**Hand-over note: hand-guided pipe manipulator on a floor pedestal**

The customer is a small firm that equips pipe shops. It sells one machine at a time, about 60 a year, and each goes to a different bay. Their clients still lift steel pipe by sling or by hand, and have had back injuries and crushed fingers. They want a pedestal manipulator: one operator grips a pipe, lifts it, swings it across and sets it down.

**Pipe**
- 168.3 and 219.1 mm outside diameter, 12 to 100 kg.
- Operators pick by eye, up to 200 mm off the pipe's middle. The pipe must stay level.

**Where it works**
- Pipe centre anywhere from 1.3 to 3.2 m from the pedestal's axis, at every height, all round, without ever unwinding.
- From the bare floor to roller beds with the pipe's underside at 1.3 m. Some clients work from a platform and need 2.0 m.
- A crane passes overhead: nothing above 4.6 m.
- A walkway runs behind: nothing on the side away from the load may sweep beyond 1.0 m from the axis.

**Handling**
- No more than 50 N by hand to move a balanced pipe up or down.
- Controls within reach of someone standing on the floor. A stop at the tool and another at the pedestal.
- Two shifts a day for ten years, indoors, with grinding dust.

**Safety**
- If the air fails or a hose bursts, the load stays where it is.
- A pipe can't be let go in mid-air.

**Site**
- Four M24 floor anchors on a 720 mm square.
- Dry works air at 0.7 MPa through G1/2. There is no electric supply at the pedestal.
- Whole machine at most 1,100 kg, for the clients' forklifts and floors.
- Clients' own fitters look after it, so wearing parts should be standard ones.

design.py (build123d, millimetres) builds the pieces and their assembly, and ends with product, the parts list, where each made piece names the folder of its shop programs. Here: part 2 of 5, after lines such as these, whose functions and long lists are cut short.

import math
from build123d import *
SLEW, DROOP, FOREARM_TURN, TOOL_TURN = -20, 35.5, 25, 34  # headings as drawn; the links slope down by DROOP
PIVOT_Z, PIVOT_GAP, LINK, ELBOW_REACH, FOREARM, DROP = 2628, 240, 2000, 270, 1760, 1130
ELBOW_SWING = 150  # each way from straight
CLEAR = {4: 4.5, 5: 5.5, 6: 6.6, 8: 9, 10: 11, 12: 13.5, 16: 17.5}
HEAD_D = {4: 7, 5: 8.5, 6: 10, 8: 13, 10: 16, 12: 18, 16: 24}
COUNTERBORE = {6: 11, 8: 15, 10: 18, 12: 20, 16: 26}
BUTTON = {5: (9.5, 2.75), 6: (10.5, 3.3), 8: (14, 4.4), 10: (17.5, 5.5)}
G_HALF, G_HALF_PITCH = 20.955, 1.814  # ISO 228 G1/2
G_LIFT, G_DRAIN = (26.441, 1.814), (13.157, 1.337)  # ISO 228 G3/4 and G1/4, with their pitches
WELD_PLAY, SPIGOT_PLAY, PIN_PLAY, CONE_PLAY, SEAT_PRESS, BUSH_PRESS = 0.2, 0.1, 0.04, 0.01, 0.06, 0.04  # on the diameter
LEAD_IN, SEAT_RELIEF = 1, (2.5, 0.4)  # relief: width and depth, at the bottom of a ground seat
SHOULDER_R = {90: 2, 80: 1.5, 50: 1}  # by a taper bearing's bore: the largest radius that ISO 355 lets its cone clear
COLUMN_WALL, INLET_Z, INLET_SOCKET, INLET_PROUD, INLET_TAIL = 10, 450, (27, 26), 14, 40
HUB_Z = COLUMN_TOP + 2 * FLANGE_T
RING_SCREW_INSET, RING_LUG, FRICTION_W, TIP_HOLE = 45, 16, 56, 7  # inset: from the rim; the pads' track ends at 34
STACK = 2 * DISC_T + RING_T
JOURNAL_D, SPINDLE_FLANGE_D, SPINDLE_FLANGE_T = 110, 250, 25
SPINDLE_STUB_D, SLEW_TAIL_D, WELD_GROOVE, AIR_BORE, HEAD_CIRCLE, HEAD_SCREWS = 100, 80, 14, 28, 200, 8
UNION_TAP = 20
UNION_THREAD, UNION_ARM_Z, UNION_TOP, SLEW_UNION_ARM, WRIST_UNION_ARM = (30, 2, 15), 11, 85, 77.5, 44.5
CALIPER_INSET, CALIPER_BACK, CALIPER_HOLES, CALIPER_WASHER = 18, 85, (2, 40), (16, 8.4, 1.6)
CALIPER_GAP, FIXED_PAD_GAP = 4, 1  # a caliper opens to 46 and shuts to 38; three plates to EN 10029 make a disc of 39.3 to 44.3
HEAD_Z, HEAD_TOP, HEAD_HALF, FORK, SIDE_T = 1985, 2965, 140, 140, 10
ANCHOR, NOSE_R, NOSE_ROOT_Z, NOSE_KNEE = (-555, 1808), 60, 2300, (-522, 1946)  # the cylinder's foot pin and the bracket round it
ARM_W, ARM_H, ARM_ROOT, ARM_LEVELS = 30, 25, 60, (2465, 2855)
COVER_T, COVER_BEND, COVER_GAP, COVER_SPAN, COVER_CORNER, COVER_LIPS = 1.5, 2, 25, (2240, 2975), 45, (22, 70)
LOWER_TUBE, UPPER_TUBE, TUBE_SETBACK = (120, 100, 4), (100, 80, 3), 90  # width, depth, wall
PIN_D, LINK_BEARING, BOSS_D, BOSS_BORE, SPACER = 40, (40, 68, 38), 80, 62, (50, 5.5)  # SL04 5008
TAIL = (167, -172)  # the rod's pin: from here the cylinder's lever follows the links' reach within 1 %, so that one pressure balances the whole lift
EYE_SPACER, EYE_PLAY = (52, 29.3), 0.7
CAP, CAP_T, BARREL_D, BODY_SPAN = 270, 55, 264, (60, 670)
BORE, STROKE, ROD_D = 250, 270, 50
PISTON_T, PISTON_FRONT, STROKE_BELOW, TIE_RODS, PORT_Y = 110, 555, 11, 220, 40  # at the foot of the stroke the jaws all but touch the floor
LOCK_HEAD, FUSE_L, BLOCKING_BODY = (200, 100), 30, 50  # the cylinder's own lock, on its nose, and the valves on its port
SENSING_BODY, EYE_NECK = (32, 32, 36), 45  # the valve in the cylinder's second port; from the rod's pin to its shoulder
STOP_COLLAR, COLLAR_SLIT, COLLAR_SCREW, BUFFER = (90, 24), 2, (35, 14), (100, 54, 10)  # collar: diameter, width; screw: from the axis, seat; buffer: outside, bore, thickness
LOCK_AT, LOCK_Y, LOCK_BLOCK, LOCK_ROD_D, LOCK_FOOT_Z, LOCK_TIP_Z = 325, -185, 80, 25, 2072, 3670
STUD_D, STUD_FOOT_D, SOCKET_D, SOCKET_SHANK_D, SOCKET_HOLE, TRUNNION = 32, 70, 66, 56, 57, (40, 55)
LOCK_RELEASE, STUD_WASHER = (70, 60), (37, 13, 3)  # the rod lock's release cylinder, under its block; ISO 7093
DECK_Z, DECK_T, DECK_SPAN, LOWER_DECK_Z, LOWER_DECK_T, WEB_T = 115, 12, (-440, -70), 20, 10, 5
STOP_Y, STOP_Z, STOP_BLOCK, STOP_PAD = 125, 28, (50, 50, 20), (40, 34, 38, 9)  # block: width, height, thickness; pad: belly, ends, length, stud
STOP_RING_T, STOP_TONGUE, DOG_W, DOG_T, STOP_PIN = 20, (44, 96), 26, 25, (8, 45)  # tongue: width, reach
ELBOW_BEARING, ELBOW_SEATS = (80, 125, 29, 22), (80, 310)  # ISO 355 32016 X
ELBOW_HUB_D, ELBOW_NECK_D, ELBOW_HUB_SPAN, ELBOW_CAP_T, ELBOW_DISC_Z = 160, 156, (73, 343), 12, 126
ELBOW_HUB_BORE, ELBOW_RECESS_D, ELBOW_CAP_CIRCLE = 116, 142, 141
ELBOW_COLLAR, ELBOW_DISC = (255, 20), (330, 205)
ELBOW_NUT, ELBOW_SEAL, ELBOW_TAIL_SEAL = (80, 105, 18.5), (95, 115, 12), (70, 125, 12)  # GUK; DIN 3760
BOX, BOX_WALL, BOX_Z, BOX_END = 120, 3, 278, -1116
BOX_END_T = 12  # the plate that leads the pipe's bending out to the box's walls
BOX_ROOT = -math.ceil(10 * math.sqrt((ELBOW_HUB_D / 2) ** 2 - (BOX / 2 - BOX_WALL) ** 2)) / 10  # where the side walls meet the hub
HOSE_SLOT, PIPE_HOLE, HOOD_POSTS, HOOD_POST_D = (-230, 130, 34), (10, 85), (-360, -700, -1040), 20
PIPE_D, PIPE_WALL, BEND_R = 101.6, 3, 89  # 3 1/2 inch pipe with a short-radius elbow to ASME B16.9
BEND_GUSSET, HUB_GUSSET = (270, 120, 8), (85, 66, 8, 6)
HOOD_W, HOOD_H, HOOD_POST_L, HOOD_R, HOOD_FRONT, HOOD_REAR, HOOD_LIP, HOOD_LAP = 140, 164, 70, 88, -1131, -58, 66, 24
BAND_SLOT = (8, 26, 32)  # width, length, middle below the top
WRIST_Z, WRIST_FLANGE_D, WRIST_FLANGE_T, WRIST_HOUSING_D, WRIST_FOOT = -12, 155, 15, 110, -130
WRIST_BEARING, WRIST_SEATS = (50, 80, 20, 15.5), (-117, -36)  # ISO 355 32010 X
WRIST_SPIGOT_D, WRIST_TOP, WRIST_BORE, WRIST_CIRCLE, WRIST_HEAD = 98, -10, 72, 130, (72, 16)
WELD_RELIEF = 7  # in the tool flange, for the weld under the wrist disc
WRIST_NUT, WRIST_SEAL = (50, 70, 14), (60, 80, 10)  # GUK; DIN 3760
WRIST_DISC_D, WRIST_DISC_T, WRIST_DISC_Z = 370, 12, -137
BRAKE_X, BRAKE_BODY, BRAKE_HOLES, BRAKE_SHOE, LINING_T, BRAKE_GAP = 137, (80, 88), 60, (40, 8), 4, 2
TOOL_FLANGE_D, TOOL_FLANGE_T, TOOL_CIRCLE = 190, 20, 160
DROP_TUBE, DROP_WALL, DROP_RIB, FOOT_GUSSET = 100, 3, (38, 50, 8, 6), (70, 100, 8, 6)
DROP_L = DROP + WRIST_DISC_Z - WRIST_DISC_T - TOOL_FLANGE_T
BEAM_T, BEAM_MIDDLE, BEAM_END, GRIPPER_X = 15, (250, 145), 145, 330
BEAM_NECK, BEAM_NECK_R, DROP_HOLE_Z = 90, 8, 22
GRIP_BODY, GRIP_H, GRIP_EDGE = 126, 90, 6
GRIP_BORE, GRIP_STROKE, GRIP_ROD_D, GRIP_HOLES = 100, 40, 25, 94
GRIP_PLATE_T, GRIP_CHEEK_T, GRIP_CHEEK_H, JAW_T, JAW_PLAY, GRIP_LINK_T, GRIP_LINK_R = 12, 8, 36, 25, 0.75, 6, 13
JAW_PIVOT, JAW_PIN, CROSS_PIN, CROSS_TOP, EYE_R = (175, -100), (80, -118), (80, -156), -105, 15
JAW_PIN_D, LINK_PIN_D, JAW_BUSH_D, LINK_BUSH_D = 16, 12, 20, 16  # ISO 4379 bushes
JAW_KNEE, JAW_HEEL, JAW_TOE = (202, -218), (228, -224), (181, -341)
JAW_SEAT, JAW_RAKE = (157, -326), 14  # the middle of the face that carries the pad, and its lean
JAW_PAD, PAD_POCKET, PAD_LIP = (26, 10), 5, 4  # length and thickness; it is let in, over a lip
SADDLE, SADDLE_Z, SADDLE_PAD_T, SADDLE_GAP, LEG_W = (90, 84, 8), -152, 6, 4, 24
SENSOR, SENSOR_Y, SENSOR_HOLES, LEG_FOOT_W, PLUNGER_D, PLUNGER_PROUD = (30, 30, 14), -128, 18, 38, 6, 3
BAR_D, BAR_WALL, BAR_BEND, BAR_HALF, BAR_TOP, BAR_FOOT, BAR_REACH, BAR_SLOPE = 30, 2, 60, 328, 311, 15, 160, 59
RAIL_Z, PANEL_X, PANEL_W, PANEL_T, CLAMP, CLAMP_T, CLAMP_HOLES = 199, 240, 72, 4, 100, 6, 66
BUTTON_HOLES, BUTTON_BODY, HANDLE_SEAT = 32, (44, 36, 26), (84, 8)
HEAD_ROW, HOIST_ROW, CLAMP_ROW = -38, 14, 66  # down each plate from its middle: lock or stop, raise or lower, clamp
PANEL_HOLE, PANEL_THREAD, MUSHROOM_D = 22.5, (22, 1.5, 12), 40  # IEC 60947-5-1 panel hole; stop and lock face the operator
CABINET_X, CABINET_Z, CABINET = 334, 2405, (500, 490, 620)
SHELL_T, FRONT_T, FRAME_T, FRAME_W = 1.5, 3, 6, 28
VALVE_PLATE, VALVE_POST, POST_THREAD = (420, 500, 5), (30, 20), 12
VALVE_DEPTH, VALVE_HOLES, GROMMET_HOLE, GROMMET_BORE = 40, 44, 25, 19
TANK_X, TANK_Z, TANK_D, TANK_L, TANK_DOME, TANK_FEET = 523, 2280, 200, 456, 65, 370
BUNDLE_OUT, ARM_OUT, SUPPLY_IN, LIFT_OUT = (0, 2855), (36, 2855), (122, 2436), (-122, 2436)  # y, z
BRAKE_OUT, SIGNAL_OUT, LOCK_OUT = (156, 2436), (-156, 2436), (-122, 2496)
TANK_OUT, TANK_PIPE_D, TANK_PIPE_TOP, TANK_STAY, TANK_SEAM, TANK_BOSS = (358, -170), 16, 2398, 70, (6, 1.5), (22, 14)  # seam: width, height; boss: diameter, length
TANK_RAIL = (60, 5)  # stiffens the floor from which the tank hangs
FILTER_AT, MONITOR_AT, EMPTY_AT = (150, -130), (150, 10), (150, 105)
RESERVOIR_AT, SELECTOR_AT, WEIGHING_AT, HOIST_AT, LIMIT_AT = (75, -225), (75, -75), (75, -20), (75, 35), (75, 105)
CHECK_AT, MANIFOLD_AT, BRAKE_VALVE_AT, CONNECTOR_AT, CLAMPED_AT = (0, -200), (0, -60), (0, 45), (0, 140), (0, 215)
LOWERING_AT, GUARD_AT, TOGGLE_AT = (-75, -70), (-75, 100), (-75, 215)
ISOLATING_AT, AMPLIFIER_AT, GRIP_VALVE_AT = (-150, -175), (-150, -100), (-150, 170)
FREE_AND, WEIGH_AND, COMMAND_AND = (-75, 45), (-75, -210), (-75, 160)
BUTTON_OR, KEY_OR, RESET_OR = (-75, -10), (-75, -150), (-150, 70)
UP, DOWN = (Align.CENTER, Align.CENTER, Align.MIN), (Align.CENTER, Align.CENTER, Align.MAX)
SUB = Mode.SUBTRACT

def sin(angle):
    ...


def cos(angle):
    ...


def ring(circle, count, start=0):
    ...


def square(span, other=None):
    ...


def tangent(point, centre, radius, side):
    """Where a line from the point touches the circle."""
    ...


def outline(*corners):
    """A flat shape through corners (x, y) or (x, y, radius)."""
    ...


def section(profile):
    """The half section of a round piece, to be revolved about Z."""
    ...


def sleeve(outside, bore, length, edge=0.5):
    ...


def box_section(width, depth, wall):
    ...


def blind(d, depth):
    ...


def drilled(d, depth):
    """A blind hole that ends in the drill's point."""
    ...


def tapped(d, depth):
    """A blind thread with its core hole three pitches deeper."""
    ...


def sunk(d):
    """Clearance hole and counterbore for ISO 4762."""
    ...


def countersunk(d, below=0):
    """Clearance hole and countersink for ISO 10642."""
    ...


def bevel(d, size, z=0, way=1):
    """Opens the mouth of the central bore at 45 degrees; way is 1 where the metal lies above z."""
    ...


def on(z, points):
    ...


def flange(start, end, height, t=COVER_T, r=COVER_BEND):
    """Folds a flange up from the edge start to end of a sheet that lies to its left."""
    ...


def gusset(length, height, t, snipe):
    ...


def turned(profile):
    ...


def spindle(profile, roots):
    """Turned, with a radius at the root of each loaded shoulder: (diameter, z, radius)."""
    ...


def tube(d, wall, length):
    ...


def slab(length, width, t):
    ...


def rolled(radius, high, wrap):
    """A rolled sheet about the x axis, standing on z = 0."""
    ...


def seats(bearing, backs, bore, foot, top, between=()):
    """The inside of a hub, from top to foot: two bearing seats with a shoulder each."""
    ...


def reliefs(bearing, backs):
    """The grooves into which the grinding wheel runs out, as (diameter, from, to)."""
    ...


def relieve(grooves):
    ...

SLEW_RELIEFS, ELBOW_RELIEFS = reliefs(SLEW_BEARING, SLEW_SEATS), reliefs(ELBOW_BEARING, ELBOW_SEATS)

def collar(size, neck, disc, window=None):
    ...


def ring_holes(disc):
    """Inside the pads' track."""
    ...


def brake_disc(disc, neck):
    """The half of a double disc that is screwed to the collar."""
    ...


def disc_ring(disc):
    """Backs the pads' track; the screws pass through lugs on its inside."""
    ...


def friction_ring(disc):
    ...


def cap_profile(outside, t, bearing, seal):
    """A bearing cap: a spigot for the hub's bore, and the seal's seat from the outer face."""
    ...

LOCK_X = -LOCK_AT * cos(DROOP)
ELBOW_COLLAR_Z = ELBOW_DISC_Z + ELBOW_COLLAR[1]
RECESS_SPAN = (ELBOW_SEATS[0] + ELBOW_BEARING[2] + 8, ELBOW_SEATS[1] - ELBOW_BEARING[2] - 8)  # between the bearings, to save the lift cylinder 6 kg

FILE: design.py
ELBOW_RECESS = [(ELBOW_HUB_BORE, RECESS_SPAN[1]), (ELBOW_RECESS_D, RECESS_SPAN[1]), (ELBOW_RECESS_D, RECESS_SPAN[0]), (ELBOW_HUB_BORE, RECESS_SPAN[0])]
ELBOW_HUB = [
    (ELBOW_NECK_D, ELBOW_HUB_SPAN[0], 1), (ELBOW_NECK_D, ELBOW_COLLAR_Z), (ELBOW_HUB_D, ELBOW_COLLAR_Z), (ELBOW_HUB_D, ELBOW_HUB_SPAN[1], 1),
    *seats(ELBOW_BEARING, ELBOW_SEATS, ELBOW_HUB_BORE, *ELBOW_HUB_SPAN, ELBOW_RECESS)]
ELBOW_CAP = cap_profile(ELBOW_HUB_D, ELBOW_CAP_T, ELBOW_BEARING, ELBOW_SEAL)
STOP_PINS = ring(ELBOW_CAP_CIRCLE, 3, 30)  # as the cap and the stop ring lie, upside down


def make_elbow_hub():
    with BuildPart() as part:
        revolve(section(ELBOW_HUB), Axis.Z)
        relieve(ELBOW_RELIEFS)
        with Locations(*[Pos(x, y, ELBOW_HUB_SPAN[0]) * Rot(180, 0, 0) for x, y in ring(ELBOW_CAP_CIRCLE, 6)]):
            tapped(6, 12)
        with Locations(*[Pos(x, -y, ELBOW_HUB_SPAN[0]) * Rot(180, 0, 0) for x, y in STOP_PINS]):
            drilled(STOP_PIN[0], STOP_PIN[1] - STOP_RING_T - ELBOW_CAP_T + 1)
    return part.part


def make_elbow_cap():
    with BuildPart() as part:
        revolve(section(ELBOW_CAP), Axis.Z)
        with on(ELBOW_CAP_T, ring(ELBOW_CAP_CIRCLE, 6)):
            Hole(CLEAR[6] / 2)
        with on(ELBOW_CAP_T, STOP_PINS):
            Hole(STOP_PIN[0] / 2)
    return part.part


def make_stop_ring():
    """Is screwed and pinned under the cap; its tongue carries the dog."""
    with BuildPart() as part:
        with BuildSketch():
            RectangleRounded(*STOP_TONGUE, 8, align=(Align.CENTER, Align.MIN))
            Circle(ELBOW_HUB_D / 2)
            Circle(JOURNAL_D / 2 + 2, mode=SUB)
        extrude(amount=STOP_RING_T)
        with on(STOP_RING_T, ring(ELBOW_CAP_CIRCLE, 6)):
            countersunk(6, 0.2)
        with on(STOP_RING_T, STOP_PINS):
            Hole(STOP_PIN[0] / 2)
    return part.part


def make_stop_dog():
    # Passes under the caliper; at each end of the swing one flank lies flat on a pad
    turn, face, root = 180 - ELBOW_SWING, STOP_BLOCK[2] / 2 + STOP_PAD[2], JOURNAL_D / 2 + 5
    neck, tip = [(y * sin(turn) - face * cos(turn), y * cos(turn) + face * sin(turn)) for y in ((DOG_W / 2 + face * cos(turn)) / sin(turn), STOP_Y + STOP_PAD[0] / 2)]
    with BuildPart() as part:
        with BuildSketch():
            add(outline((0, root), (DOG_W / 2, root), neck, (*tip, 3), (0, tip[1])))
            mirror(about=Plane.YZ)
        extrude(amount=DOG_T)
    return part.part


def make_elbow_collar():
    # The windows, and the holes that clear the ring screws' tips
    with BuildPart() as part:
        add(collar(ELBOW_COLLAR, ELBOW_NECK_D, ELBOW_DISC, window=(52, 20)))
        with on(ELBOW_COLLAR[1], ring_holes(ELBOW_DISC)):
            Hole(TIP_HOLE / 2)
    return part.part


def make_elbow_disc():
    return brake_disc(ELBOW_DISC, ELBOW_NECK_D)


def make_elbow_disc_ring():
    return disc_ring(ELBOW_DISC)


def make_elbow_friction_ring():
    return friction_ring(ELBOW_DISC)


def make_forearm_box():
    """Drawn about the elbow's axis, and coped to the hub."""
    with BuildPart() as part:
        with BuildSketch(Plane.YZ.offset(BOX_END)):
            add(box_section(BOX, BOX, BOX_WALL))
        extrude(amount=BOX_ROOT - BOX_END)
        Hole(ELBOW_HUB_D / 2)
        with BuildSketch(Plane.XY.offset(BOX / 2)):
            with Locations((HOSE_SLOT[0], 0)):
                SlotOverall(*HOSE_SLOT[1:])
        extrude(amount=-BOX_WALL, mode=SUB)
    return part.part


def make_box_end():
    with BuildPart() as part:
        with BuildSketch():
            RectangleRounded(BOX, BOX, 2 * BOX_WALL)
            Circle(35, mode=SUB)
        extrude(amount=BOX_END_T)
    return part.part


def make_forearm_pipe():
    return tube(PIPE_D, PIPE_WALL, FOREARM - BEND_R + BOX_END - BOX_END_T)


def make_down_pipe():
    with BuildPart() as part:
        add(tube(PIPE_D, PIPE_WALL, BOX_Z - BEND_R - WRIST_Z))
        with Locations(Plane((0, PIPE_D / 2, PIPE_HOLE[1]), z_dir=(0, 1, 0))):
            blind(PIPE_HOLE[0], 2 * PIPE_WALL)
    return part.part


def make_bend_gusset():
    length, height, t = BEND_GUSSET
    with BuildPart() as part:
        extrude(outline((0, 0, BEND_R - PIPE_D / 2), (0, -height), (3, -height), (length, -3), (length, 0)), t)
    return part.part


def make_hub_gusset():
    return gusset(*HUB_GUSSET)


def make_forearm_cover():
    """Outer face at z = 0; the hoses cross the hub under it."""
    fold = COVER_T + COVER_BEND
    half, front = HOOD_W / 2 - fold, HOOD_FRONT + fold
    with BuildPart() as part:
        with BuildSketch():
            add(outline((front, -half), (0, -half), (0, half), (front, half)))
            Circle(HOOD_R)
            with Locations(*[(x, 0) for x in HOOD_POSTS]):
                Circle(CLEAR[6] / 2, mode=SUB)
        extrude(amount=COVER_T)
        flange((front + 1, -half), (HOOD_REAR - 2, -half), HOOD_LAP)  # the far wall is lapped on here, as the brake can't fold so deep a channel
        flange((HOOD_REAR - 2, half), (front + 1, half), HOOD_H)
        flange((front, half - 1), (front, 1 - half), HOOD_LIP)
    return part.part


def make_cover_wall():
    return slab(HOOD_WALL_L, HOOD_H - 2 * COVER_BEND, COVER_T)


HOOD_WALL_L = HOOD_REAR - HOOD_FRONT - 8
HOOD_WRAP = 2 * math.degrees(math.acos(HOOD_REAR / HOOD_R))


def make_cover_band():
    with BuildPart() as part:
        add(rolled(HOOD_R - COVER_T, HOOD_H - COVER_T, HOOD_WRAP))
        with BuildSketch(Plane.XZ), Locations((0, HOOD_H - BAND_SLOT[2])):
            SlotOverall(BAND_SLOT[1], BAND_SLOT[0], rotation=90)
        extrude(amount=HOOD_R, both=True, mode=SUB)
    return part.part


def post_profile(d, length):
    return [(0, 0), (d, 0, 0.5), (d, length, 0.5), (0, length)]


def tapped_post(profile):
    with BuildPart() as part:
        revolve(section(profile), Axis.Z)
        with on(profile[-1][1], [(0, 0)]):
            tapped(6, POST_THREAD)
    return part.part


COVER_POST = post_profile(HOOD_POST_D, HOOD_POST_L)


def make_cover_post():
    return tapped_post(COVER_POST)


# ================================================================ wrist
WRIST_HOLES = ring(WRIST_CIRCLE, 6, 30)
BRAKE_SCREWS = [(BRAKE_X + x, y) for x, y in square(BRAKE_HOLES)]
TOOL_HOLES = ring(TOOL_CIRCLE, 6)
WRIST_HOUSING = [
    (WRIST_HOUSING_D, WRIST_FOOT, 1), (WRIST_HOUSING_D, -2 * WRIST_FLANGE_T), (WRIST_SPIGOT_D - SPIGOT_PLAY, -2 * WRIST_FLANGE_T), (WRIST_SPIGOT_D - SPIGOT_PLAY, WRIST_TOP, 0.5),
    *seats(WRIST_BEARING, WRIST_SEATS, WRIST_BORE, WRIST_FOOT, WRIST_TOP)]
WRIST_RELIEFS = reliefs(WRIST_BEARING, WRIST_SEATS)
WRIST_SPINDLE_TOP = WRIST_TOP  # flush, so that a spanner reaches the union's hexagon
WRIST_LAND_D, WRIST_HEAD_Z = WRIST_BEARING[0] - CONE_PLAY, WRIST_DISC_Z - WRIST_DISC_T
WRIST_THREAD = (WRIST_SEATS[1] - 3, WRIST_SPINDLE_TOP)  # M50 x 1.5
WRIST_SPINDLE = [
    (AIR_BORE, WRIST_HEAD_Z - WRIST_HEAD[1], 1), (WRIST_HEAD[0] - SPIGOT_PLAY, WRIST_HEAD_Z - WRIST_HEAD[1], 1), (WRIST_HEAD[0] - SPIGOT_PLAY, WRIST_HEAD_Z),
    (WRIST_SEAL[0], WRIST_HEAD_Z), (WRIST_SEAL[0], WRIST_SEATS[0], 1), (WRIST_LAND_D, WRIST_SEATS[0]), (WRIST_LAND_D, WRIST_SPINDLE_TOP, 1.2),
    (UNION_THREAD[0], WRIST_SPINDLE_TOP), (UNION_THREAD[0], WRIST_SPINDLE_TOP - UNION_TAP), (AIR_BORE, WRIST_SPINDLE_TOP - UNION_TAP)]
WRIST_ROOTS = [(WRIST_LAND_D, WRIST_SEATS[0], SHOULDER_R[WRIST_BEARING[0]])]
SHOE_WEB = 3
SHOE = [(CLEAR[6], 0), (BRAKE_SHOE[0], 0, 0.5), (BRAKE_SHOE[0], BRAKE_SHOE[1], 0.5), (COUNTERBORE[6], BRAKE_SHOE[1]), (COUNTERBORE[6], SHOE_WEB), (CLEAR[6], SHOE_WEB)]
LINING = sleeve(BRAKE_SHOE[0], COUNTERBORE[6], LINING_T)


def make_forearm_flange():
    with BuildPart() as part:
        with BuildSketch():
            Circle(WRIST_FLANGE_D / 2)
            Circle(WRIST_SPIGOT_D / 2, mode=SUB)
        extrude(amount=WRIST_FLANGE_T)
        bevel(WRIST_SPIGOT_D, LEAD_IN)
        with on(WRIST_FLANGE_T, WRIST_HOLES):
            sunk(8)
    return part.part


def make_wrist_plate():
    """The housing's flange, with a tongue for the brake cylinder."""
    end, half = BRAKE_X + BRAKE_BODY[0] / 2 + 2, BRAKE_BODY[0] / 2 + 2
    with BuildPart() as part:
        with BuildSketch():
            add(outline((0, -half), (end, -half, 8), (end, half, 8), (0, half)))
            Circle(WRIST_FLANGE_D / 2)
            Circle((WRIST_SPIGOT_D + WELD_PLAY) / 2, mode=SUB)
        extrude(amount=WRIST_FLANGE_T)
        with on(WRIST_FLANGE_T, WRIST_HOLES):
            Hole(8 / 2)
        with on(WRIST_FLANGE_T, BRAKE_SCREWS):
            sunk(8)
    return part.part


def make_wrist_housing():
    with BuildPart() as part:
        revolve(section(WRIST_HOUSING), Axis.Z)
        relieve(WRIST_RELIEFS)
        with on(WRIST_TOP, [(WRIST_UNION_ARM, 0)]):
            tapped(4, 11)
    return part.part


def make_wrist_spindle():
    return spindle(WRIST_SPINDLE, WRIST_ROOTS)


def make_wrist_disc():
    """Rests on the spindle's head and is welded to it from below only, away from the seal's track."""
    with BuildPart() as part:
        with BuildSketch():
            Circle(WRIST_DISC_D / 2)
            Circle((WRIST_SEAL[0] + WELD_PLAY) / 2, mode=SUB)
            with PolarLocations(88, 6, 30):
                SlotOverall(58, 48, rotation=90, mode=SUB)
        extrude(amount=WRIST_DISC_T)
        with on(WRIST_DISC_T, TOOL_HOLES):
            Hole(10 / 2)
    return part.part


def make_brake_shoe():
    return turned(SHOE)


def make_brake_lining():
    return turned(LINING)


# ================================================================ drop column and handlebar
def make_tool_flange():
    """Lies with its counterbores downward; its bore takes the wrist spindle's head."""
    with BuildPart() as part:
        with BuildSketch():
            Circle(TOOL_FLANGE_D / 2)
            Circle(WRIST_HEAD[0] / 2, mode=SUB)
        extrude(amount=TOOL_FLANGE_T)
        bevel(WRIST_HEAD[0], WELD_RELIEF)
        with on(TOOL_FLANGE_T, TOOL_HOLES):
            sunk(10)
    return part.part


def make_drop_column():
    half = DROP_TUBE / 2
    with BuildPart() as part:
        extrude(box_section(DROP_TUBE, DROP_TUBE, DROP_WALL), DROP_L)
        with Locations(Plane((0, half, DROP_HOLE_Z), z_dir=(0, 1, 0)), Plane((0, -half, RAIL_Z), z_dir=(0, -1, 0))):
            blind(GROMMET_HOLE, DROP_WALL)
    return part.part


def make_handle_seat():
    """Is welded on the column, whose wall is too thin for the handlebar's screws."""
    with BuildPart() as part:
        with BuildSketch():
            RectangleRounded(HANDLE_SEAT[0], HANDLE_SEAT[0], 6)
            Circle(30, mode=SUB)
        extrude(amount=HANDLE_SEAT[1])
        with on(HANDLE_SEAT[1], square(CLAMP_HOLES)):
            Hole(6 / 2)
    return part.part


def make_drop_rib():
    return gusset(*DROP_RIB)


def make_foot_gusset():
    return gusset(*FOOT_GUSSET)


def make_tool_beam():
    with BuildPart() as part:
        with BuildSketch() as plan:
            RectangleRounded(*BEAM_MIDDLE, 15)
            Rectangle(2 * GRIPPER_X, BEAM_NECK)
            Circle(35, mode=SUB)
            with Locations((GRIPPER_X, 0), (-GRIPPER_X, 0)):
                RectangleRounded(BEAM_END, BEAM_END, 15)
                Circle(25, mode=SUB)
                with Locations(*square(GRIP_HOLES)):
                    Circle(CLEAR[10] / 2, mode=SUB)
            fillet(plan.vertices().filter_by(lambda corner: math.isclose(abs(corner.Y), BEAM_NECK / 2)), BEAM_NECK_R)
        extrude(amount=BEAM_T)
    return part.part


def on_slope(z):
    """How far before the column the handlebar's sloping part is at that height."""
    return -BAR_REACH - (BAR_TOP - z) * cos(BAR_SLOPE) / sin(BAR_SLOPE)


def bar_path(side):
    """The corners of one half of the handlebar, from the column round to the middle of its foot."""
    top, foot = (side * BAR_HALF, -BAR_REACH, BAR_TOP), (side * BAR_HALF, on_slope(BAR_FOOT), BAR_FOOT)
    return [(side * (DROP_TUBE / 2 + HANDLE_SEAT[1] + CLAMP_T), 0, BAR_TOP), (top[0], 0, BAR_TOP), top, foot, (0, *foot[1:])]


PANEL_L = (RAIL_Z - BAR_FOOT) / sin(BAR_SLOPE)
BUTTON_SCREWS = [(side * BUTTON_HOLES / 2, row) for row in (HOIST_ROW, CLAMP_ROW) for side in (-1, 1)]


def make_right_handlebar():
    with BuildPart() as part:
        with BuildLine() as path:
            FilletPolyline(*bar_path(1), radius=BAR_BEND)
        with BuildSketch(Plane(bar_path(1)[0], z_dir=(1, 0, 0))):
            Circle(BAR_D / 2)
            Circle(BAR_D / 2 - BAR_WALL, mode=SUB)
        sweep(path=path.wire())
    return part.part


def make_left_handlebar():
    with BuildPart() as part:
        mirror(make_right_handlebar(), Plane.YZ)
    return part.part


RAIL_END, COPE_R = BAR_HALF - 7, BAR_D / 2 + 0.02


def make_handle_rail():
    """Coped at both ends to the handlebar."""
    with BuildPart() as part:
        with BuildSketch(Plane.YZ):
            Circle(BAR_D / 2)
            Circle(BAR_D / 2 - BAR_WALL, mode=SUB)
        extrude(amount=RAIL_END, both=True)
        with Locations((BAR_HALF, 0), (-BAR_HALF, 0)):
            Hole(COPE_R)
    return part.part


def make_button_plate():
    with BuildPart() as part:
        with BuildSketch():
            RectangleRounded(PANEL_W, PANEL_L + 6, 3)
            with Locations((0, HEAD_ROW)):
                Circle(PANEL_HOLE / 2, mode=SUB)
        extrude(amount=PANEL_T)
        with on(PANEL_T, BUTTON_SCREWS):
            Hole(4 / 2)
    return part.part


def make_handle_clamp():
    with BuildPart() as part:
        with BuildSketch():
            RectangleRounded(CLAMP, CLAMP, 10)
            Circle(6, mode=SUB)
            with Locations(*square(CLAMP_HOLES)):
                Circle(7 / 2, mode=SUB)
        extrude(amount=CLAMP_T)
    return part.part


# ================================================================ grippers; flat pieces are drawn about the rod's axis at the beam's top
JAW_CLIP, LINK_CLIP = (12, 23, 1.3), (9, 18.5, 1.1)  # DIN 6799: groove, outside, thickness


def clip_pin(d, head, head_t, grip, clip):
    """A pin with a head below z = 0 and a groove for an E-clip beyond its grip."""
    shank, groove = d - PIN_PLAY, grip + clip[2] + 0.05
    return [(0, -head_t), (head, -head_t, 0.5), (head, 0), (shank, 0), (shank, grip), (clip[0], grip), (clip[0], groove), (shank, groove), (shank, groove + 3, 0.8), (0, groove + 3)]


GRIP_PLATE_Z = -BEAM_T - GRIP_PLATE_T
JAW_GAP = JAW_T / 2 + JAW_PLAY
ON_JAW = Pos(*JAW_SEAT) * Rot(0, 0, 90 - JAW_RAKE)  # x up the pad's face, y toward the pipe
SENSOR_OUT, SADDLE_FOOT = JAW_GAP + GRIP_CHEEK_T, SADDLE_Z - SADDLE[2]
SENSOR_SCREWS = [(-SENSOR_HOLES / 2, SENSOR_Y), (SENSOR_HOLES / 2, SENSOR_Y)]
JAW_AXLE_GRIP, LINK_PIN_GRIP = 2 * (JAW_GAP + GRIP_CHEEK_T) + 1, 2 * (JAW_GAP + GRIP_LINK_T) + 0.1
JAW_AXLE = clip_pin(JAW_PIN_D, 22, 4, JAW_AXLE_GRIP, JAW_CLIP)
LINK_PIN = clip_pin(LINK_PIN_D, 17, 3, LINK_PIN_GRIP, LINK_CLIP)


def make_gripper_plate():
    with BuildPart() as part:
        with BuildSketch():
            RectangleRounded(GRIP_BODY + 10, GRIP_BODY - 6, 12)
            Circle(GRIP_ROD_D / 2 + 2, mode=SUB)
        extrude(amount=GRIP_PLATE_T)
        with on(GRIP_PLATE_T, square(GRIP_HOLES)):
            Hole(10 / 2)
    return part.part


def make_gripper_cheek():
    """Its middle leg carries the saddle."""
    crown, arch, radius = (135, GRIP_PLATE_Z), (108, GRIP_PLATE_Z - GRIP_CHEEK_H), 24
    leg, foot, ankle = LEG_W / 2, LEG_FOOT_W / 2, SENSOR_Y + SENSOR[1] / 2
    with BuildPart() as part:
        with BuildSketch():
            add(outline((0, SADDLE_Z), (foot, SADDLE_Z), (foot, ankle), (leg, ankle + 10), (leg, arch[1], 6), (*arch, 15),
                        tangent(arch, JAW_PIVOT, radius, 1), tangent(crown, JAW_PIVOT, radius, -1), (*crown, 20), (0, GRIP_PLATE_Z)))
            with Locations(JAW_PIVOT):
                Circle(radius)
            mirror(about=Plane.YZ)
        extrude(amount=GRIP_CHEEK_T)
        with on(GRIP_CHEEK_T, [JAW_PIVOT, (-JAW_PIVOT[0], JAW_PIVOT[1])]):
            Hole(JAW_PIN_D / 2)
        with on(GRIP_CHEEK_T, SENSOR_SCREWS):
            Hole(4 / 2)
    return part.part


def saddle(t):
    """The pipe sensor's plunger passes through its hole."""
    with BuildPart() as part:
        with BuildSketch():
            RectangleRounded(*SADDLE[:2], 6)
            with Locations((0, -SENSOR_OUT - SENSOR[2] / 2)):
                Circle(PLUNGER_D / 2 + 2, mode=SUB)
        extrude(amount=t)
    return part.part


def make_saddle():
    return saddle(SADDLE[2])


def make_saddle_pad():
    return saddle(SADDLE_PAD_T)


def make_jaw():
    """A bell crank: the link lifts its inner arm, and the finger swings in under the pipe and presses it up against the saddle."""
    reach = JAW_PAD[0] / 2 + PAD_LIP
    tip, shin = [(JAW_SEAT[0] + side * reach * sin(JAW_RAKE), JAW_SEAT[1] + side * reach * cos(JAW_RAKE)) for side in (-1, 1)]
    throat, shoulder = (186, -126), (215, -72)
    with BuildPart() as part:
        with BuildSketch():
            add(outline(tip, (*JAW_TOE, 6), (*JAW_HEEL, 150), (*shoulder, 40), tangent(shoulder, JAW_PIN, EYE_R, 1), tangent(throat, JAW_PIN, EYE_R, -1), (*throat, 15), (*JAW_KNEE, 50), shin))
            with Locations(JAW_PIN):
                Circle(EYE_R)
            with Locations(ON_JAW):
                Rectangle(JAW_PAD[0], 2 * PAD_POCKET, mode=SUB)
        extrude(amount=JAW_T)
        with on(JAW_T, [JAW_PIVOT]):
            Hole(JAW_BUSH_D / 2)
        with on(JAW_T, [JAW_PIN]):
            Hole(LINK_BUSH_D / 2)
    return part.part


def make_crosshead():
    """Arches over the saddle."""
    x, y = CROSS_PIN
    arch = (SADDLE[0] / 2 + SADDLE_GAP, SADDLE_Z + SADDLE_GAP)
    with BuildPart() as part:
        with BuildSketch():
            add(outline((0, arch[1]), (*arch, 4), tangent(arch, CROSS_PIN, EYE_R, 1), (x, y + EYE_R), (63, y + EYE_R, 6), (40, CROSS_TOP, 10), (0, CROSS_TOP)))
            with Locations(CROSS_PIN):
                Circle(EYE_R)
            mirror(about=Plane.YZ)
        extrude(amount=JAW_T)
        with on(JAW_T, [(x, y), (-x, y)]):
            Hole(LINK_BUSH_D / 2)
        with Locations(Plane((0, CROSS_TOP, JAW_T / 2), z_dir=(0, 1, 0))):
            tapped(16, 24)
    return part.part


def make_gripper_link():
    length = JAW_PIN[1] - CROSS_PIN[1]
    with BuildPart() as part:
        with BuildSketch():
            SlotCenterToCenter(length, 2 * GRIP_LINK_R, rotation=90)
        extrude(amount=GRIP_LINK_T)
        with on(GRIP_LINK_T, [(0, length / 2), (0, -length / 2)]):
            Hole(LINK_PIN_D / 2)
    return part.part


def make_jaw_pad():
    return slab(JAW_PAD[0], JAW_T, JAW_PAD[1])


def make_jaw_axle():
    return turned(JAW_AXLE)


def make_link_pin():
    return turned(LINK_PIN)


# ================================================================ cabinet; its door is on the far side
SHELL_L, SHELL_DEPTH = CABINET[0] - FRONT_T - SHELL_T, CABINET[1] - FRAME_T - SHELL_T
SHELL_X, CABINET_MID = CABINET_X + FRONT_T + SHELL_L / 2, CABINET_Z + CABINET[2] / 2
ARM_ENDS = [(side * (FORK - ARM_W / 2), z) for z in ARM_LEVELS for side in (-1, 1)]
FRONT_HOSES = [BUNDLE_OUT, ARM_OUT, SUPPLY_IN, LIFT_OUT, BRAKE_OUT, SIGNAL_OUT, LOCK_OUT]
DOOR_SCREWS = [(x, y) for x in (FRAME_W / 2 - CABINET[0] / 2, CABINET[0] / 2 - FRAME_W / 2) for y in (-260, 0, 260)]
VALVE_POSTS = square(VALVE_PLATE[0] - 30, VALVE_PLATE[1] - 30)
ANDS_AT, ORS_AT = [FREE_AND, WEIGH_AND, COMMAND_AND], [BUTTON_OR, KEY_OR, RESET_OR]
VALVES_AT = [FILTER_AT, CHECK_AT, MANIFOLD_AT, AMPLIFIER_AT, ISOLATING_AT, LOWERING_AT, MONITOR_AT, CLAMPED_AT, EMPTY_AT, LIMIT_AT, SELECTOR_AT, HOIST_AT, WEIGHING_AT, RESERVOIR_AT,
             GUARD_AT, GRIP_VALVE_AT, TOGGLE_AT, BRAKE_VALVE_AT, CONNECTOR_AT, *ANDS_AT, *ORS_AT]
VALVE_SCREWS = [(x + side * VALVE_HOLES / 2, y) for x, y in VALVES_AT for side in (-1, 1)]
PLATE_POST = post_profile(*VALVE_POST)


def make_cabinet_shell():
    """The near wall at z = 0, with floor (+y) and roof folded up from it."""
    half = CABINET[2] / 2 - SHELL_T - COVER_BEND
    floor = lambda x, y: Plane((x - SHELL_X, CABINET[2] / 2, y + CABINET[1] / 2), z_dir=(0, 1, 0))
    with BuildPart() as part:
        Box(SHELL_L, 2 * half, SHELL_T, align=UP)
        flange((-SHELL_L / 2, -half), (SHELL_L / 2, -half), SHELL_DEPTH, SHELL_T)
        flange((SHELL_L / 2, half), (-SHELL_L / 2, half), SHELL_DEPTH, SHELL_T)
        with Locations(floor(TANK_X, TANK_FEET / 2), floor(TANK_X, -TANK_FEET / 2)):
            blind(CLEAR[10], SHELL_T)
        with Locations(floor(*TANK_OUT)):
            blind(GROMMET_HOLE, SHELL_T)
    return part.part


def end_wall():
    """Across: the head's y; up: from the cabinet's middle."""
    near, far, half = -CABINET[1] / 2, SHELL_DEPTH - CABINET[1] / 2, CABINET[2] / 2
    return outline((near, -half, SHELL_T + COVER_BEND), (far, -half), (far, half), (near, half, SHELL_T + COVER_BEND))


def make_cabinet_front():
    with BuildPart() as part:
        with BuildSketch():
            add(end_wall())
            with Locations(*[(y, z - CABINET_MID) for y, z in ARM_ENDS]):
                Circle(12 / 2, mode=SUB)
            with Locations(*[(y, z - CABINET_MID) for y, z in FRONT_HOSES]):
                Circle(GROMMET_HOLE / 2, mode=SUB)
        extrude(amount=FRONT_T)
    return part.part


def make_cabinet_rear():
    with BuildPart() as part:
        extrude(end_wall(), SHELL_T)
    return part.part


def make_door_frame():
    with BuildPart() as part:
        with BuildSketch():
            Rectangle(CABINET[0], CABINET[2])
            RectangleRounded(CABINET[0] - 2 * FRAME_W, CABINET[2] - 2 * FRAME_W, 10, mode=SUB)
        extrude(amount=FRAME_T)
        with on(FRAME_T, DOOR_SCREWS):
            Hole(6 / 2)
    return part.part

def make_cabinet_door():
    with BuildPart() as part:
        with BuildSketch():
            RectangleRounded(CABINET[0] - 4, CABINET[2] - 4, 4)
            with Locations(*DOOR_SCREWS):
                Circle(7 / 2, mode=SUB)
            with Locations((0, -220)), GridLocations(0, 14, 1, 5):
                SlotOverall(160, 5, mode=SUB)  # lets the exhaust air out
        extrude(amount=SHELL_T)
    return part.part


def make_plate_post():
    return tapped_post(PLATE_POST)


def make_tank_rail():
    """Lies across the cabinet's floor, from the near fold to the door frame."""
    near, far = SHELL_T + COVER_BEND - CABINET[1] / 2, SHELL_DEPTH - CABINET[1] / 2
    with BuildPart() as part:
        with BuildSketch():
            with Locations((0, (near + far) / 2)):
                Rectangle(TANK_RAIL[0], far - near)
            with Locations((0, TANK_FEET / 2), (0, -TANK_FEET / 2)):
                Circle(12 / 2, mode=SUB)
        extrude(amount=TANK_RAIL[1])
    return part.part


def make_valve_plate():
    with BuildPart() as part:
        with BuildSketch():
            RectangleRounded(VALVE_PLATE[0], VALVE_PLATE[1], 8)
            with Locations(*VALVE_POSTS):
                Circle(8 / 2, mode=SUB)
        extrude(amount=VALVE_PLATE[2])
        with on(VALVE_PLATE[2], VALVE_SCREWS):
            Hole(5 / 2)
    return part.part


# ================================================================ bought parts
# Bearings, nuts, seals and screws have their standards' sizes. Cylinders, unions, calipers, rod lock and valves are envelopes of their kind, not one maker's drawings
def screw(d, profile, key, depth):
    with BuildPart() as part:
        revolve(section(profile), Axis.Z)
        with BuildSketch(Plane.XY.offset(profile[-1][1])):
            RegularPolygon(key / 2, 6, major_radius=False)
        extrude(amount=-depth, mode=SUB)
    return part.part


def cap_screw(d, length):
    return screw(d, [(0, -length), (d, -length, 0.6), (d, 0), (HEAD_D[d], 0), (HEAD_D[d], d, 0.1 * d), (0, d)], 0.8 * d, 0.55 * d)


def button_screw(d, length):
    head, high = BUTTON[d]
    return screw(d, [(0, -length), (d, -length, 0.6), (d, 0), (head, 0), (head, 0.15 * high), (0.9 * head, 0.4 * high), (0.7 * head, 0.75 * high), (0.48 * head, high), (0, high)], 0.6 * d, 0.6 * high)


def flat_screw(d, length):
    return screw(d, [(0, -length), (d, -length, 0.6), (d, -0.62 * d), (2.24 * d, 0), (0, 0)], 0.6 * d, 0.4 * d)


def set_screw(d, length):
    return screw(d, [(0, -length), (d, -length, 0.6), (d, 0), (0, 0)], 0.5 * d, 0.78 * d)


def washer(outside, bore, t):
    return tube(outside, (outside - bore) / 2, t)


def spring_pin(d, length):
    with BuildPart() as part:
        revolve(section([(d - 3, 0), (d + BUSH_PRESS, 0, 0.8), (d + BUSH_PRESS, length, 0.8), (d - 3, length)]), Axis.Z)
        Box(d, 0.4, length, align=(Align.MIN, Align.CENTER, Align.MIN), mode=SUB)
    return part.part


def e_clip(groove, outside, t):
    with BuildPart() as part:
        with BuildSketch():
            Circle(outside / 2)
            Circle(groove / 2, mode=SUB)
            Rectangle(outside, 0.86 * groove, align=(Align.MIN, Align.CENTER), mode=SUB)
        extrude(amount=t)
    return part.part


def taper_cone(d, outside, width, cup):
    """Inner ring with its rollers; the back face is at z = 0."""
    h = outside - d
    return turned([(d, 0, SHOULDER_R[d] + 0.1), (d + 0.4 * h, 0), (d + 0.4 * h, 2), (outside - 0.12 * h - 0.1, width - cup), (outside - 0.36 * h - 0.1 + 0.48 * h / cup, width - 2), (d + 0.3 * h, width - 2), (d + 0.3 * h, width), (d, width, 0.5)])


def taper_cup(d, outside, width, cup):
    h = outside - d
    return turned([(outside - 0.12 * h, width - cup), (outside, width - cup, 0.3), (outside, width, 1), (outside - 0.36 * h, width)])


def make_link_bearing_inner():
    d, _, width = LINK_BEARING
    return turned([(d, 0, 0.8), (d + 14, 0), (d + 14, 3), (d + 8, 3), (d + 8, width - 3), (d + 14, width - 3), (d + 14, width), (d, width, 0.8)])


def make_link_bearing_outer():
    d, outside, width = LINK_BEARING
    return turned([(d + 14.4, 0.5), (outside, 0.5, 0.5), (outside, width, 0.5), (d + 14.4, width), (d + 14.4, width - 3.05), (d + 8.1, width - 3.05), (d + 8.1, 3.05), (d + 14.4, 3.05)])


def lip_seal(d, outside, width):
    """Its back is at z = 0; the lip is drawn a little into the shaft. It keeps in the grease with which the bearings are packed."""
    return turned([(d + 2, 0), (outside, 0, 0.5), (outside, width, 0.5), (outside - 4, width), (outside - 4, 2), (d + 5, 2), (d + 5, width - 3), (d + 2, width - 3), (d - 0.4, width - 4.5), (d - 0.4, width - 5), (d + 2, width - 7)])


def locknut(d, outside, width):
    with BuildPart() as part:
        revolve(section([(d, 0), (outside, 0, 3), (outside, width, 1), (d, width)]), Axis.Z)
        with PolarLocations(outside / 2, 4):
            Box(6, 8, width, align=UP, mode=SUB)
    return part.part


def make_union_shaft():
    d, _, length = UNION_THREAD
    with BuildPart() as part:
        revolve(section([(0, -length), (d, -length, 1), (d, 0), (25, 0), (25, 66), (30, 66), (30, 72), (0, 72)]), Axis.Z)
        with BuildSketch():
            RegularPolygon(18, 6, major_radius=False)
        extrude(amount=UNION_ARM_Z - 1)
    return part.part


def union_housing(arm):
    """Its torque arm is cranked round the hexagon, and screwed to the hub's end."""
    crank, top = arm - 11.5, UNION_ARM_Z + 3
    with BuildPart() as part:
        extrude(Plane.XZ * outline((0, UNION_ARM_Z), (crank, UNION_ARM_Z), (crank, 0), (arm + 4, 0), (arm + 4, 3), (crank + 3, 3), (crank + 3, top), (0, top)), 4, both=True)
        with on(3, [(arm, 0)]):
            Hole(CLEAR[4] / 2)
        revolve(section([(0, UNION_ARM_Z), (56, UNION_ARM_Z), (56, UNION_TOP - 8, 2), (22, UNION_TOP - 8), (22, UNION_TOP), (0, UNION_TOP)]), Axis.Z)
        revolve(section([(0, 0), (25.1, 0), (25.1, 65.8), (31, 65.8), (31, 72.5), (0, 72.5)]), Axis.Z, mode=SUB)
    return part.part


def make_inlet_socket():
    return turned(sleeve(INLET_SOCKET[0] - WELD_PLAY, G_HALF, INLET_SOCKET[1]))


def make_inlet_valve():
    with BuildPart() as part:
        revolve(section([(10, -INLET_TAIL), (17, -INLET_TAIL), (17, -14), (G_HALF, -14, 1), (G_HALF, 0), (18, 0), (18, 66, 2), (10, 66)]), Axis.Z)
        with BuildSketch():
            RegularPolygon(13.5, 6, major_radius=False)
            Circle(5, mode=SUB)
        extrude(amount=46)
        with Locations(Plane((0, -12, 24), z_dir=(0, -1, 0))):
            Cylinder(6, 16, align=UP)
        with Locations((0, -28, 14)):
            Box(16, 4, 80, align=UP)
    return part.part


def caliper(bore):
    """About its pads' axis; the double disc runs between z = 0 and STACK."""
    # Its body floats on guide pins, so that both pads close on the disc
    with BuildPart() as part:
        with BuildSketch(Plane.XZ):
            add(outline((-16, -16, 3), (CALIPER_BACK, -16), (CALIPER_BACK, 52), (30, 72), (0, 72), (0, STACK + 6), (26, STACK + 6), (26, -3), (-16, -3)))
        extrude(amount=20, both=True)
        revolve(section([(0, -3), (32, -3), (32, -FIXED_PAD_GAP), (0, -FIXED_PAD_GAP)]), Axis.Z)
        revolve(section([(0, STACK + 6), (bore + 10, STACK + 6), (bore + 10, STACK + 40, 3), (0, STACK + 40)]), Axis.Z)
        revolve(section([(0, STACK), (32.1, STACK), (32.1, STACK + 13), (bore, STACK + 13), (bore, STACK + 36), (0, STACK + 36)]), Axis.Z, mode=SUB)
        with Locations(*[Plane((CALIPER_BACK, 0, z), z_dir=(1, 0, 0)) for z in CALIPER_HOLES]):
            blind(8, 24)
    return part.part


def caliper_piston(bore):
    """The springs that close the brake lie in the pocket at its back, and are left out."""
    return turned([(0, STACK + CALIPER_GAP), (32, STACK + CALIPER_GAP), (32, STACK + 20), (bore - 0.1, STACK + 20), (bore - 0.1, STACK + 36),
                   (bore - 10, STACK + 36), (bore - 10, STACK + 24), (0, STACK + 24)])


TAIL_AT = (TAIL[0] * cos(DROOP) - TAIL[1] * sin(DROOP), PIVOT_Z + TAIL[0] * sin(DROOP) + TAIL[1] * cos(DROOP))
CYLINDER_L = math.dist(ANCHOR, TAIL_AT)
CYLINDER_SLOPE = math.degrees(math.atan2(TAIL_AT[1] - ANCHOR[1], TAIL_AT[0] - ANCHOR[0]))
PORT_Z = BODY_SPAN[1] - CAP_T / 2


def make_lift_cylinder():
    """Along z from its foot pin: two caps, the barrel, four tie rods with nuts, and the lock."""
    rear, front = BODY_SPAN
    nose = front + LOCK_HEAD[1]
    with BuildPart() as part:
        with BuildSketch(Plane.XY.offset(rear), Plane.XY.offset(front - CAP_T)):
            RectangleRounded(CAP, CAP, 14)
        extrude(amount=CAP_T)
        revolve(section([(0, rear + 1), (BARREL_D, rear + 1), (BARREL_D, front - 1), (LOCK_HEAD[0], front - 1), (LOCK_HEAD[0], nose, 5), (0, nose)]), Axis.Z)
        with on(rear, square(TIE_RODS)):
            Cylinder(10, front - rear + 22, align=UP)
        with BuildSketch(Plane.XY.offset(front)):
            with Locations(*square(TIE_RODS)):
                RegularPolygon(15, 6, major_radius=False)
        extrude(amount=18)
        with BuildSketch(Plane.XZ):
            Circle(42)
            add(outline((-42, 0), (42, 0), (60, rear), (-60, rear)))
            Circle(PIN_D / 2 + 0.02, mode=SUB)
        extrude(amount=FORK - EYE_SPACER[1] - EYE_PLAY, both=True)
        with Locations((0, 0, PISTON_FRONT)):
            blind(BORE, STROKE + PISTON_T)
        with Locations((0, 0, nose)):
            blind(ROD_D + 0.1, nose - PISTON_FRONT)
        with Locations(Plane((CAP / 2, PORT_Y, PORT_Z), z_dir=(1, 0, 0))):
            blind(G_LIFT[0], 18)
        with Locations(Plane((CAP / 2, -PORT_Y, PORT_Z), z_dir=(1, 0, 0))):
            blind(G_DRAIN[0], 13)
        with Locations(Plane((CAP / 2, PORT_Y, rear + CAP_T / 2), z_dir=(1, 0, 0))):
            Cylinder(11, 8, align=UP)  # breather
    return part.part


def make_lift_rod():
    """Piston, rod and bushed eye."""
    face = PISTON_FRONT - STROKE_BELOW
    with BuildPart() as part:
        revolve(section([(0, face - PISTON_T), (BORE - 0.2, face - PISTON_T, 2), (BORE - 0.2, face, 2), (ROD_D, face),
                         (ROD_D, CYLINDER_L - EYE_NECK), (58, CYLINDER_L - EYE_NECK, 0.5), (58, CYLINDER_L - 25), (0, CYLINDER_L - 25)]), Axis.Z)
        with Locations(Pos(0, 0, CYLINDER_L) * Rot(90, 0, 0)):
            Cylinder(42, LOWER_TUBE[0] - 2 * (EYE_SPACER[1] + EYE_PLAY))
            Hole(PIN_D / 2 + 0.02)
    return part.part


def make_flow_fuse():
    with BuildPart() as part:
        with BuildSketch():
            RegularPolygon(18, 6, major_radius=False)
        extrude(amount=FUSE_L)
        Cylinder(G_LIFT[0] / 2, 14, align=DOWN)
        with Locations((0, 0, FUSE_L)):
            blind(G_LIFT[0], 18)
    return part.part


def make_blocking_valve():
    with BuildPart() as part:
        Box(BLOCKING_BODY, BLOCKING_BODY, BLOCKING_BODY, align=UP)
        Cylinder(G_LIFT[0] / 2, 14, align=DOWN)
        Cylinder(7, BLOCKING_BODY + 8, align=UP)  # bleed screw
    return part.part


def make_sensing_valve():
    with BuildPart() as part:
        Box(*SENSING_BODY, align=UP)
        Cylinder(G_DRAIN[0] / 2, 10, align=DOWN)
    return part.part


def make_stop_collar():
    """One of two like halves: it takes the head of one screw and the thread of the other."""
    (d, width), (offset, seat) = STOP_COLLAR, COLLAR_SCREW
    with BuildPart() as part:
        revolve(section(sleeve(d, ROD_D, width, 1)), Axis.Z)
        split(bisect_by=Plane.YZ.offset(COLLAR_SLIT / 2))
        with Locations(Plane((d / 2, offset, width / 2), z_dir=(1, 0, 0))):
            Hole(CLEAR[10] / 2)
            blind(HEAD_D[10] + 1, d / 2 - seat)
        with Locations(Plane((d / 2, -offset, width / 2), z_dir=(1, 0, 0))):
            Hole(10 / 2)
    return part.part


def make_stop_pad():
    belly, end, length, stud = STOP_PAD
    with BuildPart() as part:
        with BuildSketch(Plane.XZ):
            with BuildLine():
                ThreePointArc((end / 2, 0), (belly / 2, length / 2), (end / 2, length))
                Polyline((end / 2, length), (0, length), (0, -stud), (8 / 2, -stud), (8 / 2, 0), (end / 2, 0))
            make_face()
        revolve(axis=Axis.Z)
    return part.part


def make_rod_lock():
    """A steel block with the wedges, which the load draws tight; the cylinder under it lifts them off the rod."""
    with BuildPart() as part:
        Box(LOCK_BLOCK, LOCK_BLOCK, LOCK_BLOCK)
        chamfer(part.edges(), 3)
        with Locations((0, 0, -LOCK_BLOCK / 2)):
            Cylinder(LOCK_RELEASE[0] / 2, LOCK_RELEASE[1], align=DOWN)
        with Locations(Plane((0, LOCK_BLOCK / 2, 0), z_dir=(0, 1, 0))):
            Cylinder((TRUNNION[0] - PIN_PLAY) / 2, TRUNNION[1], align=UP)
        Hole(LOCK_ROD_D / 2 + 0.05)
    return part.part


def compact_cylinder(side, high, bore, rod, floor, room):
    with BuildPart() as part:
        with BuildSketch():
            RectangleRounded(side, side, 8)
        extrude(amount=high)
        revolve(section([(0, 0), (rod + 0.1, 0), (rod + 0.1, floor), (bore, floor), (bore, floor + room), (0, floor + room)]), Axis.Z, mode=SUB)
    return part.part


def make_grip_cylinder():
    with BuildPart() as part:
        add(compact_cylinder(GRIP_BODY, GRIP_H, GRIP_BORE, GRIP_ROD_D, 12, GRIP_STROKE + 26))
        fillet(part.edges().group_by(Axis.Z)[-1], GRIP_EDGE)
        with on(GRIP_H, square(GRIP_HOLES)):
            sunk(10)
    return part.part


def make_grip_rod():
    return turned([(0, CROSS_TOP - 20), (16, CROSS_TOP - 20, 1), (16, CROSS_TOP), (GRIP_ROD_D, CROSS_TOP), (GRIP_ROD_D, 12), (GRIP_BORE - 0.2, 12), (GRIP_BORE - 0.2, 38), (0, 38)])


BRAKE_FOOT = -2 * WRIST_FLANGE_T - BRAKE_BODY[1]
BRAKE_ROD_END = WRIST_DISC_Z + BRAKE_GAP + LINING_T + BRAKE_SHOE[1] - BRAKE_FOOT


def make_brake_cylinder():
    with BuildPart() as part:
        add(compact_cylinder(*BRAKE_BODY, 63, 20, 30, 40))
        with on(BRAKE_BODY[1], square(BRAKE_HOLES)):
            blind(8, 18)
    return part.part


def make_brake_rod():
    # Pocketed for its springs, like the calipers' pistons
    return turned([(6, BRAKE_ROD_END), (20, BRAKE_ROD_END), (20, 50), (62.8, 50), (62.8, 70), (50, 70), (50, 56), (0, 56), (0, BRAKE_ROD_END + 16), (6, BRAKE_ROD_END + 16)])


def make_pipe_elbow():
    """ASME B16.9, short radius: from z = 0 upward, round to +x."""
    with BuildPart() as part:
        with BuildSketch():
            Circle(PIPE_D / 2)
            Circle(PIPE_D / 2 - PIPE_WALL, mode=SUB)
        revolve(axis=Axis((BEND_R, 0, 0), (0, 1, 0)), revolution_arc=90)
    return part.part


def make_pipe_sensor():
    """Its plunger stands a little below the saddle's pad."""
    # The plunger is drawn in one with the body
    with BuildPart() as part:
        with Locations((0, SENSOR_Y)):
            Box(*SENSOR, align=UP)
        with Locations(Plane((0, SENSOR_Y, SENSOR[2] / 2), z_dir=(0, -1, 0))):
            Cylinder(PLUNGER_D / 2, SENSOR_Y - SADDLE_FOOT + SADDLE_PAD_T + PLUNGER_PROUD, align=UP)
        with on(SENSOR[2], SENSOR_SCREWS):
            Hole(CLEAR[4] / 2)
    return part.part


def standoff(length):
    with BuildPart() as part:
        with BuildSketch():
            RegularPolygon(5, 6, major_radius=False)
        extrude(amount=length)
        Cylinder(3, 8, align=DOWN)
        with Locations((0, 0, length)):
            blind(6, 12)
    return part.part


def grommet(wall, hole=GROMMET_HOLE, bore=GROMMET_BORE, lip=GROMMET_HOLE + 2):
    return turned([(bore, -3), (lip, -3), (lip, 0), (hole, 0), (hole, wall), (lip, wall), (lip, wall + 3), (bore, wall + 3)])


TANK_END = 8 - TANK_L / 2 - TANK_DOME - TANK_BOSS[1]


def make_air_tank():
    """Along y, with a seam at each dome, two feet and an angled port pipe on top, and a boss for the drain valve in the near end."""
    with BuildPart() as part:
        for wall, mode in ((0, Mode.ADD), (2.5, SUB)):
            with BuildSketch():
                Rectangle(TANK_D - 2 * wall, TANK_L)
                with Locations((0, TANK_L / 2), (0, -TANK_L / 2)):
                    Ellipse(TANK_D / 2 - wall, TANK_DOME - wall)
                split(bisect_by=Plane.YZ)
            revolve(axis=Axis.Y, mode=mode)
        with BuildSketch(), Locations((TANK_D / 2, TANK_L / 2), (TANK_D / 2, -TANK_L / 2)):
            Rectangle(2 * TANK_SEAM[1], TANK_SEAM[0])
        revolve(axis=Axis.Y)
        with on(TANK_D / 2 - 2, [(0, TANK_FEET / 2), (0, -TANK_FEET / 2)]):
            Cylinder(15, CABINET_Z - TANK_Z - TANK_D / 2 + 2, align=UP)
        with on(CABINET_Z - TANK_Z, [(0, TANK_FEET / 2), (0, -TANK_FEET / 2)]):
            blind(10, 20)
        with Locations((TANK_OUT[0] - TANK_X, TANK_OUT[1], TANK_D / 2 - 4)):
            Box(TANK_PIPE_D + 4, TANK_PIPE_D + 4, TANK_PIPE_D + 4)
            Cylinder(TANK_PIPE_D / 2, TANK_PIPE_TOP - TANK_Z - TANK_D / 2 + 4, align=UP)
            Cylinder(TANK_PIPE_D / 2, TANK_X - TANK_OUT[0] - 12, rotation=(0, 90, 0), align=UP)
        with Locations((TANK_OUT[0] - TANK_X + TANK_STAY, TANK_OUT[1], TANK_D / 2 - 4)):
            Cylinder(TANK_PIPE_D / 2 - 2, CABINET_Z - TANK_Z - TANK_D / 2 + 4, align=UP)
        with Locations(Plane((0, TANK_END, 0), z_dir=(0, -1, 0))):
            Cylinder(TANK_BOSS[0] / 2, TANK_BOSS[1], align=DOWN)
            blind(G_DRAIN[0], TANK_BOSS[1])
    return part.part


def make_drain_valve():
    # Its dip tube, which reaches the tank's floor, is left out
    with BuildPart() as part:
        with BuildSketch():
            RegularPolygon(9.5, 6, major_radius=False)
        extrude(amount=26)
        Cylinder(G_DRAIN[0] / 2, 10, align=DOWN)
        Cylinder(7, 40, align=UP)
        with Locations((0, 11, 13)):
            Box(24, 4, 8)
    return part.part


def valve(height, above=(), below=(), gauge=False):
    """A body for two M5 screws, ports on its front; above and below: (diameter, length) of bonnet, knob, bowl or silencer."""
    with BuildPart() as part:
        with BuildSketch():
            RectangleRounded(VALVE_HOLES + 16, height, 4)
        extrude(amount=VALVE_DEPTH)
        for side, stack in ((1, above), (-1, below)):
            reach = height / 2
            for d, length in stack:
                with Locations(Plane((0, side * reach, VALVE_DEPTH / 2 + 1), z_dir=(0, side, 0))):
                    Cylinder(d / 2, length, align=UP)
                reach += length
        if gauge:
            with Locations((0, height / 2 + 22, VALVE_DEPTH - 6)):
                Cylinder(20, 26, align=UP)
        with on(VALVE_DEPTH, [(-VALVE_HOLES / 2, 0), (VALVE_HOLES / 2, 0)]):
            Hole(CLEAR[5] / 2)
    return part.part


def push_button():
    d, high = 22, 14
    with BuildPart() as part:
        Box(*BUTTON_BODY, align=UP)
        revolve(section([(0, BUTTON_BODY[2]), (18, BUTTON_BODY[2]), (18, BUTTON_BODY[2] + 8), (d, BUTTON_BODY[2] + 8), (d, BUTTON_BODY[2] + high, 2), (0, BUTTON_BODY[2] + high)]), Axis.Z)
        with on(0, [(-BUTTON_HOLES / 2, 0), (BUTTON_HOLES / 2, 0)]):
            Cylinder(CLEAR[4] / 2, BUTTON_BODY[2], align=UP, mode=SUB)
    return part.part


def panel_head(*profile):
    """Goes through the button plate from the operator's side, and is screwed into its valve behind."""
    d, _, length = PANEL_THREAD
    return turned([(0, -PANEL_T - length), (d, -PANEL_T - length, 1), (d, 0), (30, 0), (30, 8, 1), *profile])


def make_stop_button():
    return panel_head((18, 8), (18, 22), (MUSHROOM_D, 22), (MUSHROOM_D, 30, 2), (24, 36), (0, 36))


def make_lock_selector():
    with BuildPart() as part:
        add(panel_head((24, 8), (24, 14), (0, 14)))
        with BuildSketch(Plane.XY.offset(14)):
            SlotOverall(30, 8, rotation=90)
        extrude(amount=12)
    return part.part


def make_lowering_key():
    with BuildPart() as part:
        add(panel_head((22, 8), (22, 20, 1), (0, 20)))
        extrude(Plane.YZ * outline((-4, 20), (4, 20), (4, 25), (11, 25, 3), (11, 44, 6), (-11, 44, 6), (-11, 25, 3), (-4, 25)), 1.5, both=True)
    return part.part


def make_panel_valve():
    with BuildPart() as part:
        Box(*BUTTON_BODY, align=UP)
        Cylinder(PANEL_THREAD[0] / 2, PANEL_THREAD[2] + 3, align=UP, mode=SUB)
    return part.part


# ================================================================ where the links stand
WORLD, FLIP = Location(), Rot(180, 0, 0)
HUB = Pos(0, 0, HUB_Z)
HEAD = Rot(0, 0, SLEW)
LOWER = HEAD * Pos(0, 0, PIVOT_Z) * Rot(0, -DROOP, 0)
UPPER = HEAD * Pos(0, 0, PIVOT_Z + PIVOT_GAP) * Rot(0, -DROOP, 0)
CYLINDER = HEAD * Pos(ANCHOR[0], 0, ANCHOR[1]) * Rot(0, 90 - CYLINDER_SLOPE, 0)
ROD = HEAD * Pos(LOCK_X, LOCK_Y, LOCK_FOOT_Z)
ELBOW = HEAD * Pos(-LINK * cos(DROOP), 0, PIVOT_Z - LINK * sin(DROOP))
DECK = ELBOW * Pos(-ELBOW_REACH, 0, DECK_Z)
FORE = DECK * Rot(0, 0, FOREARM_TURN - SLEW)
WRIST = FORE * Pos(-FOREARM, 0, WRIST_Z)
TURNING = WRIST * Rot(0, 0, TOOL_TURN - FOREARM_TURN)
TOOL = TURNING * Pos(0, 0, -DROP)
GRIPPERS = [TOOL * Pos(side * GRIPPER_X, 0, 0) * Rot(0, 0, 90) for side in (-1, 1)]
JAWS = [gripper * Rot(0, 0, turn) for gripper in GRIPPERS for turn in (0, 180)]
